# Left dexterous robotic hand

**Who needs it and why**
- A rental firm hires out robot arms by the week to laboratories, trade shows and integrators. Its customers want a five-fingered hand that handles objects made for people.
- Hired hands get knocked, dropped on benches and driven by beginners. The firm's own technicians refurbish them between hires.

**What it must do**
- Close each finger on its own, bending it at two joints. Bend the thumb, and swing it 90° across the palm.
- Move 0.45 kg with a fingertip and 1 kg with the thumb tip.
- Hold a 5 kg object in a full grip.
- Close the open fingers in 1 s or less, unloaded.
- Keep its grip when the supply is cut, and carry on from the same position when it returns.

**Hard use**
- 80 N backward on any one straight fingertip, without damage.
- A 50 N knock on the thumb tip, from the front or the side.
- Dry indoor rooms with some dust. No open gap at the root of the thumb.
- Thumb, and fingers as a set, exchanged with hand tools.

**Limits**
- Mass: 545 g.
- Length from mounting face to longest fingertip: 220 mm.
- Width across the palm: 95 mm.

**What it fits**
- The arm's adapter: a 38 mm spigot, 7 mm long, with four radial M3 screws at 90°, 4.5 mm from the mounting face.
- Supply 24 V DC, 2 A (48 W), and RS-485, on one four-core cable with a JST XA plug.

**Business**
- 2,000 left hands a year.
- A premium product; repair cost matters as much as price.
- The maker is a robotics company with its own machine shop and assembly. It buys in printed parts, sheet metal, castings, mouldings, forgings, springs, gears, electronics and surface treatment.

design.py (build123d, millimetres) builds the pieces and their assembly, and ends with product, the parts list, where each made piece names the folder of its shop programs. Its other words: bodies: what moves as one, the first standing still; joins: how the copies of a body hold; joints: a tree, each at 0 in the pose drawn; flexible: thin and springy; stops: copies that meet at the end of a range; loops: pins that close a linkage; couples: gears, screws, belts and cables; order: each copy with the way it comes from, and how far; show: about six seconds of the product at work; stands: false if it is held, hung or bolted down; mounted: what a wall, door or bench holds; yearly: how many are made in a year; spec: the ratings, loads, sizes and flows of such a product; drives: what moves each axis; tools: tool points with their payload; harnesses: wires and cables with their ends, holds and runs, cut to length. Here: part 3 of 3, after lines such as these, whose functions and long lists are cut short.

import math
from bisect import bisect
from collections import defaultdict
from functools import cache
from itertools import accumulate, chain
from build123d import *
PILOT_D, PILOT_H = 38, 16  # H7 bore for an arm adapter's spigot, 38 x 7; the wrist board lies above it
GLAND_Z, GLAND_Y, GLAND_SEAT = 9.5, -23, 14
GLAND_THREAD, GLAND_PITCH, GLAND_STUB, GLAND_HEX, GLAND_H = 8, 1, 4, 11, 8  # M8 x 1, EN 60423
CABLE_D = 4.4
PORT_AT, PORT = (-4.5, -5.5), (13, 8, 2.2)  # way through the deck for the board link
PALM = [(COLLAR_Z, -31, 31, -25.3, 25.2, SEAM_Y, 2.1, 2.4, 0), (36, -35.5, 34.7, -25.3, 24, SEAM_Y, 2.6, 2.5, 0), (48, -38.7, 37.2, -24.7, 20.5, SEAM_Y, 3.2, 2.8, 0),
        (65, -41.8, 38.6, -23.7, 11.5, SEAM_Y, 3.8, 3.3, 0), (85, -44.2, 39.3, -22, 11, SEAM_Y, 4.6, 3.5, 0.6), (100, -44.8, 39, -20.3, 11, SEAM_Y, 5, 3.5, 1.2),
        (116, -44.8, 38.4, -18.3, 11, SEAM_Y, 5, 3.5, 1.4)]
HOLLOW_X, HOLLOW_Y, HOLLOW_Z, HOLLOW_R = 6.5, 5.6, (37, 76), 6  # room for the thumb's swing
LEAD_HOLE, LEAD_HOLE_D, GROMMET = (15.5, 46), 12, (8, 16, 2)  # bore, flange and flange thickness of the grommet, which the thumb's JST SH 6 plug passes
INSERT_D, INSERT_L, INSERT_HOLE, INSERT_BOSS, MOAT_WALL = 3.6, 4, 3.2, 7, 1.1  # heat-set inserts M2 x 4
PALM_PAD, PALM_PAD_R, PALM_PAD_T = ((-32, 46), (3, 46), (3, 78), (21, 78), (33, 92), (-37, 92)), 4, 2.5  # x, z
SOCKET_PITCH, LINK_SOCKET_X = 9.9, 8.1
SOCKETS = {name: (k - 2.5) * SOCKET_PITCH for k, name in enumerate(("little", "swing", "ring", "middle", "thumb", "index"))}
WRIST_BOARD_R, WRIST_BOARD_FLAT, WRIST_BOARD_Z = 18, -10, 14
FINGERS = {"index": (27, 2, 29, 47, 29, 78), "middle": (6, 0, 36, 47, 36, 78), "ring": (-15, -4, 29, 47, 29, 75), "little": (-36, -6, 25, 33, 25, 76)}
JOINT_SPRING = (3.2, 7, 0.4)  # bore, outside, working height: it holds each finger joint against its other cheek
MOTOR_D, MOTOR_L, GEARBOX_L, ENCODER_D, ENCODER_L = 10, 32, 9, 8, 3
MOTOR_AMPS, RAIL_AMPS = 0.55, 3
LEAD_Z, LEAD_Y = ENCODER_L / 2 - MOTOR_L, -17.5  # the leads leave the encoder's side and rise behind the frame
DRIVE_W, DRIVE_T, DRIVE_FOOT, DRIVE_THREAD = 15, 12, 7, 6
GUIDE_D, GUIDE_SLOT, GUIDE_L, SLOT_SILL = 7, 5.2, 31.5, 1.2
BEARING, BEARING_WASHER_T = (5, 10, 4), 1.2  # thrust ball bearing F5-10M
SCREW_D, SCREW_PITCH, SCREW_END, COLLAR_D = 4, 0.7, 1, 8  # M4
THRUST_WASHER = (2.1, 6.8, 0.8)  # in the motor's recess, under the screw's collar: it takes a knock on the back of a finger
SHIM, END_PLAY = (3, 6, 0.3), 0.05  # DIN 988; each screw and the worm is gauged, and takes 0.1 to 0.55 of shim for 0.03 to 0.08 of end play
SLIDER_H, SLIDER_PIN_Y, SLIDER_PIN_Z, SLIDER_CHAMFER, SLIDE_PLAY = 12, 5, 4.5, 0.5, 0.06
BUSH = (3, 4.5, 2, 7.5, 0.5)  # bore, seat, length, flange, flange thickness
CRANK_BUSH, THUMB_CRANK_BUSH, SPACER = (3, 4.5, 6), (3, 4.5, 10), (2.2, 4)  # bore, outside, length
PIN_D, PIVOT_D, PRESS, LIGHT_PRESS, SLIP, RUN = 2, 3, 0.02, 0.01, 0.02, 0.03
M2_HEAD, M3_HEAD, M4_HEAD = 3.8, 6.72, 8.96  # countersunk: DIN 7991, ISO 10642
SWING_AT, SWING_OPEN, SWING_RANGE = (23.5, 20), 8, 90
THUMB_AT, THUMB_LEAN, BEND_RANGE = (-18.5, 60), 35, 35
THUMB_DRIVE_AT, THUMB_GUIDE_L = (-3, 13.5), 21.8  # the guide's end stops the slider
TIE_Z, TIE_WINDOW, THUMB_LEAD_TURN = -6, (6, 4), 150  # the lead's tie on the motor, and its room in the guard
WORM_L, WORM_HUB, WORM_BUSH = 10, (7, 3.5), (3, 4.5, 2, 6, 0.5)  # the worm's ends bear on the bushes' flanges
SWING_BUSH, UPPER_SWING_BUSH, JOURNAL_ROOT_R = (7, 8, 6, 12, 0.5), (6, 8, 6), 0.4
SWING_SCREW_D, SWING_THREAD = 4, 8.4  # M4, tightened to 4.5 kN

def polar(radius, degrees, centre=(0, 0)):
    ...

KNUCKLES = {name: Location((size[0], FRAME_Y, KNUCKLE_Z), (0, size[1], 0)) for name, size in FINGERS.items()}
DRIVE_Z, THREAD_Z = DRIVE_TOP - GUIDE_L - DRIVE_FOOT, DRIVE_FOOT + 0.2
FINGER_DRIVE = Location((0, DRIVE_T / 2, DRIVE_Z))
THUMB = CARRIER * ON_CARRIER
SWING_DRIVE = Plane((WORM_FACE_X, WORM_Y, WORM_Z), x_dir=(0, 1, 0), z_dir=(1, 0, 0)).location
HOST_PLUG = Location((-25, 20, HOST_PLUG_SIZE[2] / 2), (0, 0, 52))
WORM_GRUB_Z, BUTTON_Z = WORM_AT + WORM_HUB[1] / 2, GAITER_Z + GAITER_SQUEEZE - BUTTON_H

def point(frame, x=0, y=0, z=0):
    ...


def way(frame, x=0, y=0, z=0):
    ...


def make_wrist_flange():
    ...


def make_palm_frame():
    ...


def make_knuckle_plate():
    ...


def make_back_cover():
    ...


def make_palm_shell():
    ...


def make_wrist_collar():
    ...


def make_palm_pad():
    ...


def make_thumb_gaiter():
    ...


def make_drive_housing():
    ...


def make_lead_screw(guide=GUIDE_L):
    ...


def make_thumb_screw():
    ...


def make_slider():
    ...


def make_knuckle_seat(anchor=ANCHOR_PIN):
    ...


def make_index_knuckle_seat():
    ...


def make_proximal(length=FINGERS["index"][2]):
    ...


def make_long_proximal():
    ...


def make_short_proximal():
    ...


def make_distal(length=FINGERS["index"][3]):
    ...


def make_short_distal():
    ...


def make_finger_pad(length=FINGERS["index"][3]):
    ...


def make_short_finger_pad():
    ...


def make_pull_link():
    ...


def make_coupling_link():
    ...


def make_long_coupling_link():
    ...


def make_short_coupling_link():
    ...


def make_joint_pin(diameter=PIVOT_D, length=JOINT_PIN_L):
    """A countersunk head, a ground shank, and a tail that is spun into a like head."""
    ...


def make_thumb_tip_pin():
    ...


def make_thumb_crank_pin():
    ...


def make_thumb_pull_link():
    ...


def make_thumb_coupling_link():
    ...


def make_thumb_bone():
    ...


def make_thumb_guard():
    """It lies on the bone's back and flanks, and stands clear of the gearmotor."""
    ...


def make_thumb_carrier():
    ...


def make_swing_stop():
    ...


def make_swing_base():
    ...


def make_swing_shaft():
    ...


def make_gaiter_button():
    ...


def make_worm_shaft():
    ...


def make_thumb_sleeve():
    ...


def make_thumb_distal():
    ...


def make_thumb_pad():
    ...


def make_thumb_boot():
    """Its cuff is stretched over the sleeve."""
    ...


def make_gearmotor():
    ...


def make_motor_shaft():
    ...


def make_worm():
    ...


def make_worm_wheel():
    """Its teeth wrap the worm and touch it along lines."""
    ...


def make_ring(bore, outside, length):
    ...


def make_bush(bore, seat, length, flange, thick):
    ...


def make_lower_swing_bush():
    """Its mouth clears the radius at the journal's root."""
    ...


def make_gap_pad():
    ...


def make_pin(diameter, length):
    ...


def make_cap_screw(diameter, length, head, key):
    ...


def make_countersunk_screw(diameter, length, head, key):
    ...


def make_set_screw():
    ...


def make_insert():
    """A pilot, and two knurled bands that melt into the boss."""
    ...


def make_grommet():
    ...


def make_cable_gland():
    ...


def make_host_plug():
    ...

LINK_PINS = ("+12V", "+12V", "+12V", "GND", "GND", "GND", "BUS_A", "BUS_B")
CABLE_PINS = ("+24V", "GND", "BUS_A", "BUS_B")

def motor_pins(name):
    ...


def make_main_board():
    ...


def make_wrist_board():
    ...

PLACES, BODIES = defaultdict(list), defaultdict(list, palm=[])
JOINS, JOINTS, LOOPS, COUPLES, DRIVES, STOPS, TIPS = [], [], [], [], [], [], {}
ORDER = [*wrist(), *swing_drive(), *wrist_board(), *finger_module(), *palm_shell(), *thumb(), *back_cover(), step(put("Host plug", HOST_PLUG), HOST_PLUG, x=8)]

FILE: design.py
# Wiring but for the cable. The host gives 24 V, 2 A through the cable, and its stop circuit cuts that supply; the drives then lock themselves.
# Wrist board: 2 A fuse, surge and polarity diodes, 12 V 3 A converter, cooled by the flange. Main board: 3.3 V converter for controller, RS-485 transceiver and the six encoders.
# Each 12 V motor hangs on half a DRV8847, which limits it by its shunt to 1 A, the swing's to 0.63 A; the controller reads the grip's force there, and keeps the sum under 3 A.
# A TVS diode on the main board clamps the 12 V rail while the motors brake.
# A motor is switched off once its grip is made, as screw and worm hold it. Motor and encoder share one six-wire lead, to J1 to J6.
# When the supply goes, capacitors keep controller and encoders alive until the counts are saved: the hand starts again where it stood, without letting go.
# Only at commissioning does each drive find its zero, on its open stop, at low current.


def motor_lead(name, motor, frame, out, run, after="Main board-1", **more):
    colours = ("red", "white", "black", "blue", "green", "yellow")
    ends = {"motor": {"on": motor, "by": "lead", "at": point(frame, *polar(ENCODER_D / 2, out), LEAD_Z), "out": way(frame, *polar(1, out)), "row": way(frame, *polar(1, out + 90)), "pitch": 0.7},
            "plug": {"board": "Main board-1", "ref": f"J{list(SOCKETS).index(name) + 1}", "keyed": "a marker on each lead gives its socket's number"}}
    wires = [[net, f"motor.{pin}", f"plug.{pin}", f"AWG32 PTFE {colour}", MOTOR_AMPS if pin < 3 else 0.01] for pin, (net, colour) in enumerate(zip(motor_pins(name), colours), 1)]
    return {"name": f"{name.capitalize()} drive lead", "after": after, "ends": ends, "runs": [["motor", *run, "plug"]], "wires": wires, **more}


def finger_lead(name, length):
    frame = KNUCKLES[name] * FINGER_DRIVE
    x, _, z = point(frame, z=LEAD_Z)
    return motor_lead(name, f"Finger gearmotor-{list(FINGERS).index(name) + 1}", frame, -90, [length, [x, LEAD_Y + 1, z + 2]])


def thumb_lead():
    """Tied to its motor, it loops in a sleeve past the bend's axis and falls along the swing's, through the grommet to a tie on the frame."""
    motor, (x, z) = "Thumb gearmotor-1", LEAD_HOLE
    holds = {"motor tie": {"tie": motor, "at": point(THUMB, *polar(6.3, THUMB_LEAD_TURN, (0, THUMB_DRIVE_AT[0])), TIE_Z), "along": way(THUMB, z=1)},
             "frame tie": {"tie": "Palm frame-1", "at": [x - 2, -7, z - 8], "along": [0, 0, 1]}}
    loop = [point(THUMB, -5.8, 3, 2), point(THUMB, -7.5, 8, -1), point(THUMB, -7.5, 11, -11), [x + 1.5, 13, z + 2], [x - 1.5, HOLLOW_Y, z - 1.5]]
    runs = [["motor", 13, "motor tie"], {"via": ["motor tie", 78, *loop, "frame tie"], "cover": "braid"}, ["frame tie", 21, "plug"]]
    return motor_lead("thumb", motor, THUMB * Pos(0, *THUMB_DRIVE_AT), THUMB_LEAD_TURN, [], "@thumb", holds=holds, runs=runs)


def board_link():
    colours = ("red", "red", "red", "black", "black", "black", "white", "blue")
    ends = {"wrist": {"board": "Wrist board-1", "ref": "J2"}, "main": {"board": "Main board-1", "ref": "J7", "after": "Cap screw M3x10-1"}}
    wires = [[net, f"wrist.{pin}", f"main.{pin}", f"AWG28 silicone {colour}", RAIL_AMPS / 3 if pin < 7 else 0.05] for pin, (net, colour) in enumerate(zip(LINK_PINS, colours), 1)]
    return {"name": "Board link", "after": "Wrist board-1", "ends": ends, "runs": [["wrist", 41, [*PORT_AT, 26], [4, -7.5, 34], [LINK_SOCKET_X, -12.5, 43], "main"]], "wires": wires}


def supply_cable():
    """It lies in a loop; its jacket ends in a shrink sleeve, and the cores go on to the host's plug."""
    floor = CABLE_D / 2
    loop = [[-7, -44, 6], [-18, -63, floor], [-35, -74, floor], [-58, -69, floor], [-78, -47, floor], [-79, -22, floor], [-63, -8, floor]]
    ends = {"plug": {"board": "Wrist board-1", "ref": "J1"}, "strip": {"by": "strip", "at": point(HOST_PLUG, -15), "along": way(HOST_PLUG, 1)},
            "host": {"on": "Host plug-1", "drawn": "Host plug-1", "by": "JST XA 4", "at": point(HOST_PLUG), "out": way(HOST_PLUG, -1), "row": way(HOST_PLUG, y=1), "fitted_in_place": True}}
    holds = {"gland": {"by": "Cable gland-1", "at": [0, GLAND_Y - GLAND_H / 2, GLAND_Z], "along": [0, 1, 0]}, "sleeve": {"at": point(HOST_PLUG, -29, 3), "along": way(HOST_PLUG, *polar(1, -22))}}
    cores = [[net, str(pin), str(pin), colour, 2 if pin < 3 else 0.05] for pin, (net, colour) in enumerate(zip(CABLE_PINS, ("red", "black", "white", "blue")), 1)]
    return {"name": "Supply and bus cable", "after": "Wrist board-1", "ends": ends, "holds": holds,
            "runs": [["plug", 23, "gland", 194, *loop, "sleeve"], {"via": ["sleeve", 14.5, "strip"], "cover": "shrink"}, ["strip", 15.5, "host"]],
            "cables": [{"kind": "4x0.2 twisted-pair robot cable, black", "d": CABLE_D, "from": "plug", "to": "strip", "cores": cores}],
            "wires": [[net, f"strip.{pin}", f"host.{pin}", f"0.2 mm2 {colour}", amps] for net, pin, _, colour, amps in cores]}


HARNESSES = [supply_cable(), board_link(), *[finger_lead(name, length) for name, length in zip(FINGERS, (23, 24, 24, 23))],
             motor_lead("swing", "Swing gearmotor-1", SWING_DRIVE, 180, [45, [-22.5, -8, 29.5], [-25, -13, 33], [-21, LEAD_Y, 40]], "Cap screw M3x10-1"), thumb_lead()]


def copies(piece, shape):
    return [place * shape for place in PLACES[piece]]


if __name__ == "__main__":
    assembly = Compound(children=[
        *copies("Wrist flange", make_wrist_flange()),  # Wrist flange
        *copies("Wrist collar", make_wrist_collar()),  # Wrist collar
        *copies("Palm frame", make_palm_frame()),  # Palm frame
        *copies("Knuckle plate", make_knuckle_plate()),  # Knuckle plate
        *copies("Back cover", make_back_cover()),  # Back cover
        *copies("Palm shell", make_palm_shell()),  # Palm shell
        *copies("Palm pad", make_palm_pad()),  # Palm pad
        *copies("Thumb gaiter", make_thumb_gaiter()),  # Thumb gaiter
        *copies("Drive housing", make_drive_housing()),  # Drive housing
        *copies("Lead screw", make_lead_screw()),  # Lead screw
        *copies("Thumb screw", make_thumb_screw()),  # Thumb screw
        *copies("Slider", make_slider()),  # Slider
        *copies("Knuckle seat", make_knuckle_seat()),  # Knuckle seat
        *copies("Index knuckle seat", make_index_knuckle_seat()),  # Index knuckle seat
        *copies("Proximal", make_proximal()),  # Proximal
        *copies("Long proximal", make_long_proximal()),  # Long proximal
        *copies("Short proximal", make_short_proximal()),  # Short proximal
        *copies("Distal", make_distal()),  # Distal
        *copies("Short distal", make_short_distal()),  # Short distal
        *copies("Finger pad", make_finger_pad()),  # Finger pad
        *copies("Short finger pad", make_short_finger_pad()),  # Short finger pad
        *copies("Pull link", make_pull_link()),  # Pull link
        *copies("Coupling link", make_coupling_link()),  # Coupling link
        *copies("Long coupling link", make_long_coupling_link()),  # Long coupling link
        *copies("Short coupling link", make_short_coupling_link()),  # Short coupling link
        *copies("Thumb pull link", make_thumb_pull_link()),  # Thumb pull link
        *copies("Thumb coupling link", make_thumb_coupling_link()),  # Thumb coupling link
        *copies("Swing base", make_swing_base()),  # Swing base
        *copies("Swing shaft", make_swing_shaft()),  # Swing shaft
        *copies("Worm shaft", make_worm_shaft()),  # Worm shaft
        *copies("Swing stop", make_swing_stop()),  # Swing stop
        *copies("Gaiter button", make_gaiter_button()),  # Gaiter button
        *copies("Joint pin", make_joint_pin()),  # Joint pin

        *copies("Thumb tip pin", make_thumb_tip_pin()),  # Thumb tip pin
        *copies("Thumb crank pin", make_thumb_crank_pin()),  # Thumb crank pin
        *copies("Thumb carrier", make_thumb_carrier()),  # Thumb carrier
        *copies("Thumb bone", make_thumb_bone()),  # Thumb bone
        *copies("Thumb guard", make_thumb_guard()),  # Thumb guard
        *copies("Thumb sleeve", make_thumb_sleeve()),  # Thumb sleeve
        *copies("Thumb boot", make_thumb_boot()),  # Thumb boot
        *copies("Thumb distal", make_thumb_distal()),  # Thumb distal
        *copies("Thumb pad", make_thumb_pad()),  # Thumb pad
        *copies("Main board", make_main_board()),  # Main board
        *copies("Wrist board", make_wrist_board()),  # Wrist board
        *copies("Finger gearmotor", make_gearmotor()),  # Finger gearmotor
        *copies("Finger gearmotor shaft", make_motor_shaft()),  # Finger gearmotor shaft
        *copies("Thumb gearmotor", make_gearmotor()),  # Thumb gearmotor
        *copies("Thumb gearmotor shaft", make_motor_shaft()),  # Thumb gearmotor shaft
        *copies("Swing gearmotor", make_gearmotor()),  # Swing gearmotor
        *copies("Swing gearmotor shaft", make_motor_shaft()),  # Swing gearmotor shaft
        *copies("Worm", make_worm()),  # Worm
        *copies("Worm wheel", make_worm_wheel()),  # Worm wheel
        *copies("Bearing shaft washer", make_ring(BEARING[0], BEARING[1] - 0.2, BEARING[2] - BEARING_WASHER_T)),  # Bearing shaft washer
        *copies("Bearing housing washer", make_ring(BEARING[0] + 0.2, BEARING[1], BEARING_WASHER_T)),  # Bearing housing washer
        *copies("Joint bush", make_bush(*BUSH)),  # Joint bush
        *copies("Lower swing bush", make_lower_swing_bush()),  # Lower swing bush
        *copies("Upper swing bush", make_ring(UPPER_SWING_BUSH[0] + RUN, *UPPER_SWING_BUSH[1:])),  # Upper swing bush
        *copies("Worm bush", make_bush(*WORM_BUSH)),  # Worm bush
        *copies("Thrust washer", make_ring(*THRUST_WASHER)),  # Thrust washer
        *copies("Crank bush", make_ring(CRANK_BUSH[0] + RUN, *CRANK_BUSH[1:])),  # Crank bush
        *copies("Thumb crank bush", make_ring(THUMB_CRANK_BUSH[0] + RUN, *THUMB_CRANK_BUSH[1:])),  # Thumb crank bush
        *copies("Shim", make_ring(SHIM[0] + RUN, *SHIM[1:])),  # Shim
        *copies("Joint wave washer", make_ring(*JOINT_SPRING)),  # Joint wave washer
        *copies("Thermal pad", make_gap_pad()),  # Thermal pad
        *copies("Board spacer", make_ring(*SPACER, PILOT_H - WRIST_BOARD_Z)),  # Board spacer
        *copies("Pin 2x5", make_pin(PIN_D, 5)),  # Pin 2x5
        *copies("Pin 2x6", make_pin(PIN_D, 6)),  # Pin 2x6
        *copies("Pin 2x8", make_pin(PIN_D, 8)),  # Pin 2x8
        *copies("Pin 2x14", make_pin(PIN_D, 14)),  # Pin 2x14
        *copies("Pin 3x14", make_pin(PIVOT_D, 14)),  # Pin 3x14
        *copies("Motor screw", make_cap_screw(1.6, 5, 3, 1.5)),  # Motor screw
        *copies("Cap screw M2x4", make_cap_screw(2, 4, 3.8, 1.5)),  # Cap screw M2x4
        *copies("Cap screw M2x6", make_cap_screw(2, 6, 3.8, 1.5)),  # Cap screw M2x6
        *copies("Cap screw M2x20", make_cap_screw(2, 20, 3.8, 1.5)),  # Cap screw M2x20
        *copies("Cap screw M3x10", make_cap_screw(3, 10, 5.5, 2.5)),  # Cap screw M3x10
        *copies("Countersunk screw M2x4", make_countersunk_screw(2, 4, M2_HEAD, 1.3)),  # Countersunk screw M2x4
        *copies("Countersunk screw M2x8", make_countersunk_screw(2, 8, M2_HEAD, 1.3)),  # Countersunk screw M2x8
        *copies("Countersunk screw M3x8", make_countersunk_screw(3, 8, M3_HEAD, 2)),  # Countersunk screw M3x8
        *copies("Countersunk screw M4x14", make_countersunk_screw(SWING_SCREW_D, 14, M4_HEAD, 2.5)),  # Countersunk screw M4x14
        *copies("Sleeve screw", make_countersunk_screw(1.6, 6, 3, 0.9)),  # Sleeve screw
        *copies("Set screw", make_set_screw()),  # Set screw
        *copies("Grommet", make_grommet()),  # Grommet
        *copies("Insert M2", make_insert()),  # Insert M2
        *copies("Cable gland", make_cable_gland()),  # Cable gland
        *copies("Host plug", make_host_plug()),  # Host plug
    ])

# Links, swing stop and shafts are cut from 420 that is bought quenched and tempered, yield 600 MPa; its temper is not named below
MADE = {
    "Wrist flange": ("aluminium 6061-T6", "polished aluminium"),
    "Wrist collar": ("PC-ABS", "black plastic"),
    "Palm frame": ("aluminium 7075-T6", "aluminium"),
    "Knuckle plate": ("zinc", "chrome"),
    "Back cover": ("PC-ABS", "gloss white plastic"),
    "Palm shell": ("PC-ABS", "black plastic"),
    "Palm pad": ("silicone", "black rubber"),
    "Thumb gaiter": ("silicone", "black rubber"),
    "Drive housing": ("aluminium 7075-T6", "aluminium"),
    "Lead screw": ("stainless steel 303", "stainless steel"),
    "Thumb screw": ("stainless steel 303", "stainless steel"),
    "Slider": ("phosphor bronze", "bronze"),
    "Knuckle seat": ("aluminium 7075-T6", "polished aluminium"),
    "Index knuckle seat": ("aluminium 7075-T6", "polished aluminium"),
    "Proximal": ("zinc", "chrome"),
    "Long proximal": ("zinc", "chrome"),
    "Short proximal": ("zinc", "chrome"),
    "Distal": ("zinc", "chrome"),
    "Short distal": ("zinc", "chrome"),
    "Finger pad": ("silicone", "light grey rubber"),
    "Short finger pad": ("silicone", "light grey rubber"),
    "Pull link": ("stainless steel 420", "stainless steel"),
    "Coupling link": ("stainless steel 420", "stainless steel"),
    "Long coupling link": ("stainless steel 420", "stainless steel"),
    "Short coupling link": ("stainless steel 420", "stainless steel"),
    "Thumb pull link": ("stainless steel 420", "stainless steel"),
    "Thumb coupling link": ("stainless steel 420", "stainless steel"),
    "Swing base": ("aluminium 7075-T6", "aluminium"),
    "Swing shaft": ("stainless steel 420", "stainless steel"),
    "Worm shaft": ("stainless steel 420", "stainless steel"),
    "Swing stop": ("stainless steel 420", "stainless steel"),
    "Gaiter button": ("aluminium 7075-T6", "black anodised aluminium"),
    "Joint pin": ("case-hardening steel 16MnCr5", "nickel-plated"),
    "Thumb tip pin": ("case-hardening steel 16MnCr5", "nickel-plated"),
    "Thumb crank pin": ("case-hardening steel 16MnCr5", "nickel-plated"),
    "Thumb carrier": ("aluminium 7075-T6", "black anodised aluminium"),
    "Thumb bone": ("aluminium 7075-T6", "aluminium"),
    "Thumb guard": ("aluminium 5052-H32", "aluminium"),
    "Thumb sleeve": ("zinc", "chrome"),
    "Thumb boot": ("silicone", "black rubber"),
    "Thumb distal": ("zinc", "chrome"),
    "Thumb pad": ("silicone", "black rubber"),
    "Main board": ("FR4", "green"),
    "Wrist board": ("FR4", "green"),
}
THREADS = {name: {"threads": [{"male": male, "d": SCREW_D, "pitch": SCREW_PITCH, "from": [0, 0, start], "to": [0, 0, end]}]} for name, male, start, end in (
    ("Lead screw", True, THREAD_Z, DRIVE_FOOT + GUIDE_L - SCREW_END), ("Thumb screw", True, THREAD_Z, DRIVE_FOOT + THUMB_GUIDE_L - SCREW_END),
    ("Slider", False, -SLIDER_PIN_Z, SLIDER_H - SLIDER_PIN_Z))}
RIVETED = {name: {"set": True} for name in MADE if name.endswith(" pin")}
# The motors run 40,000 rpm free and give 2.86 mN m/A. Rated loads ask 23.6, 40 and 67 mN m of them, with the friction of screw, guide and wave washers, or of worm and bushes.
GEARMOTORS = {"Finger": "0.55 A, 4.5 ohm, 20:1, 2000 rpm free, 24 mN m rated, 44 mN m peak", "Thumb": "0.55 A, 4.5 ohm, 36:1, 1100 rpm free, 43 mN m rated, 80 mN m peak",
              "Swing": "0.38 A, 7 ohm, 96:1, 420 rpm free, 70 mN m rated, 120 mN m peak"}
GEARMOTOR = "coreless planetary gear motor 10 x 32 with flange and magnetic encoder, 12 V "
THRUST_BEARING = {"bought": "thrust ball bearing F5-10M, 5 x 10 x 4, C0 0.9 kN", "material": "bearing steel", "finish": "steel"}
WORM_SET = "worm gear set, module 0.7, 26:1, hardened and ground worm, throated wheel, finished bores"
PLAIN_BUSH = {"material": "carbon-filled PEEK with solid lubricant", "finish": "dark grey plastic"}
NYLON = {"material": "nylon", "finish": "black plastic", "grams": 0.03}
FINGERS_OPEN = {f"{name} knuckle": 0 for name in FINGERS}

product = {
    "name": "Dexterous robot hand, left",
    "yearly": 2000,
    "pieces": {
        **{name: {"folder": name.lower().replace(" ", "_"), "material": material, "finish": finish, **THREADS.get(name, {}), **RIVETED.get(name, {})} for name, (material, finish) in MADE.items()},
        **{f"{kind} gearmotor{part}": {"bought": GEARMOTOR + rating, "material": "steel", "finish": "steel", "grams": grams}
           for kind, rating in GEARMOTORS.items() for part, grams in (("", 13.5), (" shaft", 0.25))},
        "Worm": {"bought": WORM_SET, "material": "case-hardened steel, 58 HRC", "finish": "ground steel", "grams": 3.3,
                 "threads": [{"male": False, "d": 2, "pitch": 0.4, "from": [0, WORM_HUB[0] / 2, WORM_GRUB_Z], "to": [0, WORM_BUSH[0] / 2 - 0.4, WORM_GRUB_Z]}]},
        "Worm wheel": {"bought": WORM_SET, "material": "aluminium bronze CuAl10Ni5Fe4", "finish": "bronze", "grams": 6.6},
        "Bearing shaft washer": {**THRUST_BEARING, "grams": 0.8},
        "Bearing housing washer": {**THRUST_BEARING, "grams": 0.45},
        "Joint bush": {"bought": "flanged plain bush 3 x 4.5 x 2, flange 7.5, plastic", **PLAIN_BUSH, "grams": 0.05},
        "Lower swing bush": {"bought": "flanged plain bush 7 x 8 x 6, flange 12, plastic", **PLAIN_BUSH, "grams": 0.14},
        "Upper swing bush": {"bought": "wrapped composite bush 6 x 8 x 6", "material": "steel, bronze and PTFE", "finish": "steel", "grams": 1},
        "Worm bush": {"bought": "flanged plain bush 3 x 4.5 x 2, flange 6, plastic", **PLAIN_BUSH, "grams": 0.04},
        "Thrust washer": {"bought": "thrust washer 2.1 x 6.8 x 0.8, plastic", **PLAIN_BUSH, "grams": 0.04},
        "Crank bush": {"bought": "wrapped composite bush 3 x 4.5 x 6", "material": "steel, bronze and PTFE", "finish": "steel", "grams": 0.4},
        "Thumb crank bush": {"bought": "wrapped composite bush 3 x 4.5 x 10", "material": "steel, bronze and PTFE", "finish": "steel", "grams": 0.65},
        "Shim": {"bought": "shim ring 3 x 6 x 0.3, steel, DIN 988, thickness to gauge", "material": "steel", "finish": "steel", "grams": 0.05},
        "Joint wave washer": {"bought": "wave spring washer 3.2 x 7 x 0.15, one wave, 0.7 high, 8 N at 0.4", "material": "stainless spring steel", "finish": "stainless steel",
                              "grams": 0.04},
        "Thermal pad": {"bought": "soft thermal gap pad 22 x 10 x 2.5, 3 W/m K, insulating, one side adhesive", "material": "silicone", "finish": "light grey rubber", "grams": 1.6},
        "Board spacer": {"bought": "round spacer M2 x 2, bore 2.2, outside 4, nylon", **NYLON},
        **{f"Pin {d}x{length}": {"bought": f"ground dowel pin ISO 8734 C1, {d} m6 x {length}, hardened stainless", "material": "hardened stainless steel, 50 HRC", "finish": "ground steel",
                                 "grams": round(0.0061 * d * d * length, 2)} for d, length in ((2, 5), (2, 6), (2, 8), (2, 14), (3, 14))},
        "Motor screw": {"bought": "ISO4762 M1.6x5"},
        **{f"Cap screw {size}": {"bought": f"ISO4762 {size}"} for size in ("M2x4", "M2x6", "M2x20")},
        "Cap screw M3x10": {"bought": "ISO4762 M3x10 12.9"},
        **{f"Countersunk screw M2x{length}": {"bought": f"countersunk socket screw DIN 7991 M2 x {length}, head 3.8, class 10.9", "material": "alloy steel", "finish": "blackened steel",
                                              "grams": length / 40, "threads": [{"male": True, "d": 2, "pitch": 0.4, "from": [0, 0, -1], "to": [0, 0, -length]}]} for length in (4, 8)},
        "Countersunk screw M3x8": {"bought": "ISO10642 M3x8"},
        "Countersunk screw M4x14": {"bought": "ISO10642 M4x14 10.9"},
        "Sleeve screw": {"bought": "countersunk socket screw M1.6 x 6, head 3, A2", "material": "stainless steel", "finish": "stainless steel", "grams": 0.1,
                         "threads": [{"male": True, "d": 1.6, "pitch": 0.35, "from": [0, 0, -0.8], "to": [0, 0, -6]}]},
        "Set screw": {"bought": "ISO4026 M2x2"},
        "Grommet": {"bought": "rubber grommet for a 12 mm hole, 12 x 8, 1.5 mm panel", "material": "rubber", "finish": "black rubber", "grams": 0.9, "flexible": True},
        "Host plug": {"bought": "latching crimp plug housing JST XAP-04V-1", "material": "nylon", "finish": "white plastic", "grams": 0.3},
        "Insert M2": {"bought": "knurled heat-set insert M2 x 4, 3.6 across", "material": "brass", "finish": "brass", "grams": 0.2,
                      "threads": [{"male": False, "d": 2, "pitch": 0.4, "from": [0, 0, 0], "to": [0, 0, -INSERT_L]}]},
        "Cable gland": {"bought": "short brass cable gland M8 x 1, cable 3 to 5 mm", "material": "brass", "finish": "nickel-plated", "grams": 5,
                        "threads": [{"male": True, "d": GLAND_THREAD, "pitch": GLAND_PITCH, "from": [0, 0, 0], "to": [0, 0, -GLAND_STUB]}]},
    },
    "bodies": dict(BODIES),
    "joins": JOINS,
    "joints": JOINTS,
    "stops": STOPS,
    "loops": LOOPS,
    "couples": COUPLES,
    "drives": DRIVES,
    "order": ORDER,
    "harnesses": HARNESSES,
    "stands": False,
    "mounted": ["Wrist flange-1"],
    "tools": [*TIPS.values(), {"on": "Palm pad-1", "at": [-4.5, PALM[4][4] + PALM_PAD_T, PALM[4][0]], "payload_kg": 5}],  # a bar lies on the pad; the locked screws hold it, see the loads
    "spec": {"grams": 545, "volts": 24, "watts": 48,
             "loads": [{"on": "Distal-2", "newtons": 80, "way": [0, -1, 0], "at": TIPS["middle"]["at"]},
                       {"on": "Thumb distal-1", "newtons": 50, "way": way(THUMB, y=-1), "at": TIPS["thumb"]["at"]},  # a knock on the locked thumb
                       {"joint": "thumb swing", "newton_metres": 2.6},  # and the same from the side
                       *[{"on": distal, "newtons": 12.3, "way": [0, -1, 0], "at": TIPS[name]["at"]}  # a quarter of the 5 kg grip
                         for name, distal in (("index", "Distal-1"), ("ring", "Distal-3"), ("little", "Short distal-1"))]]},
    "show": [{"move": {f"{name} knuckle": size[5] for name, size in FINGERS.items()}, "seconds": 1},
             {"move": {**FINGERS_OPEN, "thumb swing": 25}, "seconds": 0.9},
             {"move": {"thumb swing": 75, "thumb bend": 12}, "seconds": 0.6},
             {"move": {"index knuckle": 40.6, "middle knuckle": 20, "ring knuckle": 12, "little knuckle": 6}, "seconds": 0.9},
             {"move": {**FINGERS_OPEN, "thumb swing": SWING_RANGE}, "seconds": 0.7},
             {"move": {"thumb bend": BEND_RANGE, "ring knuckle": 75, "little knuckle": 76}, "seconds": 1},
             {"move": {"thumb bend": 0, "thumb swing": 0}, "seconds": 1}],
}
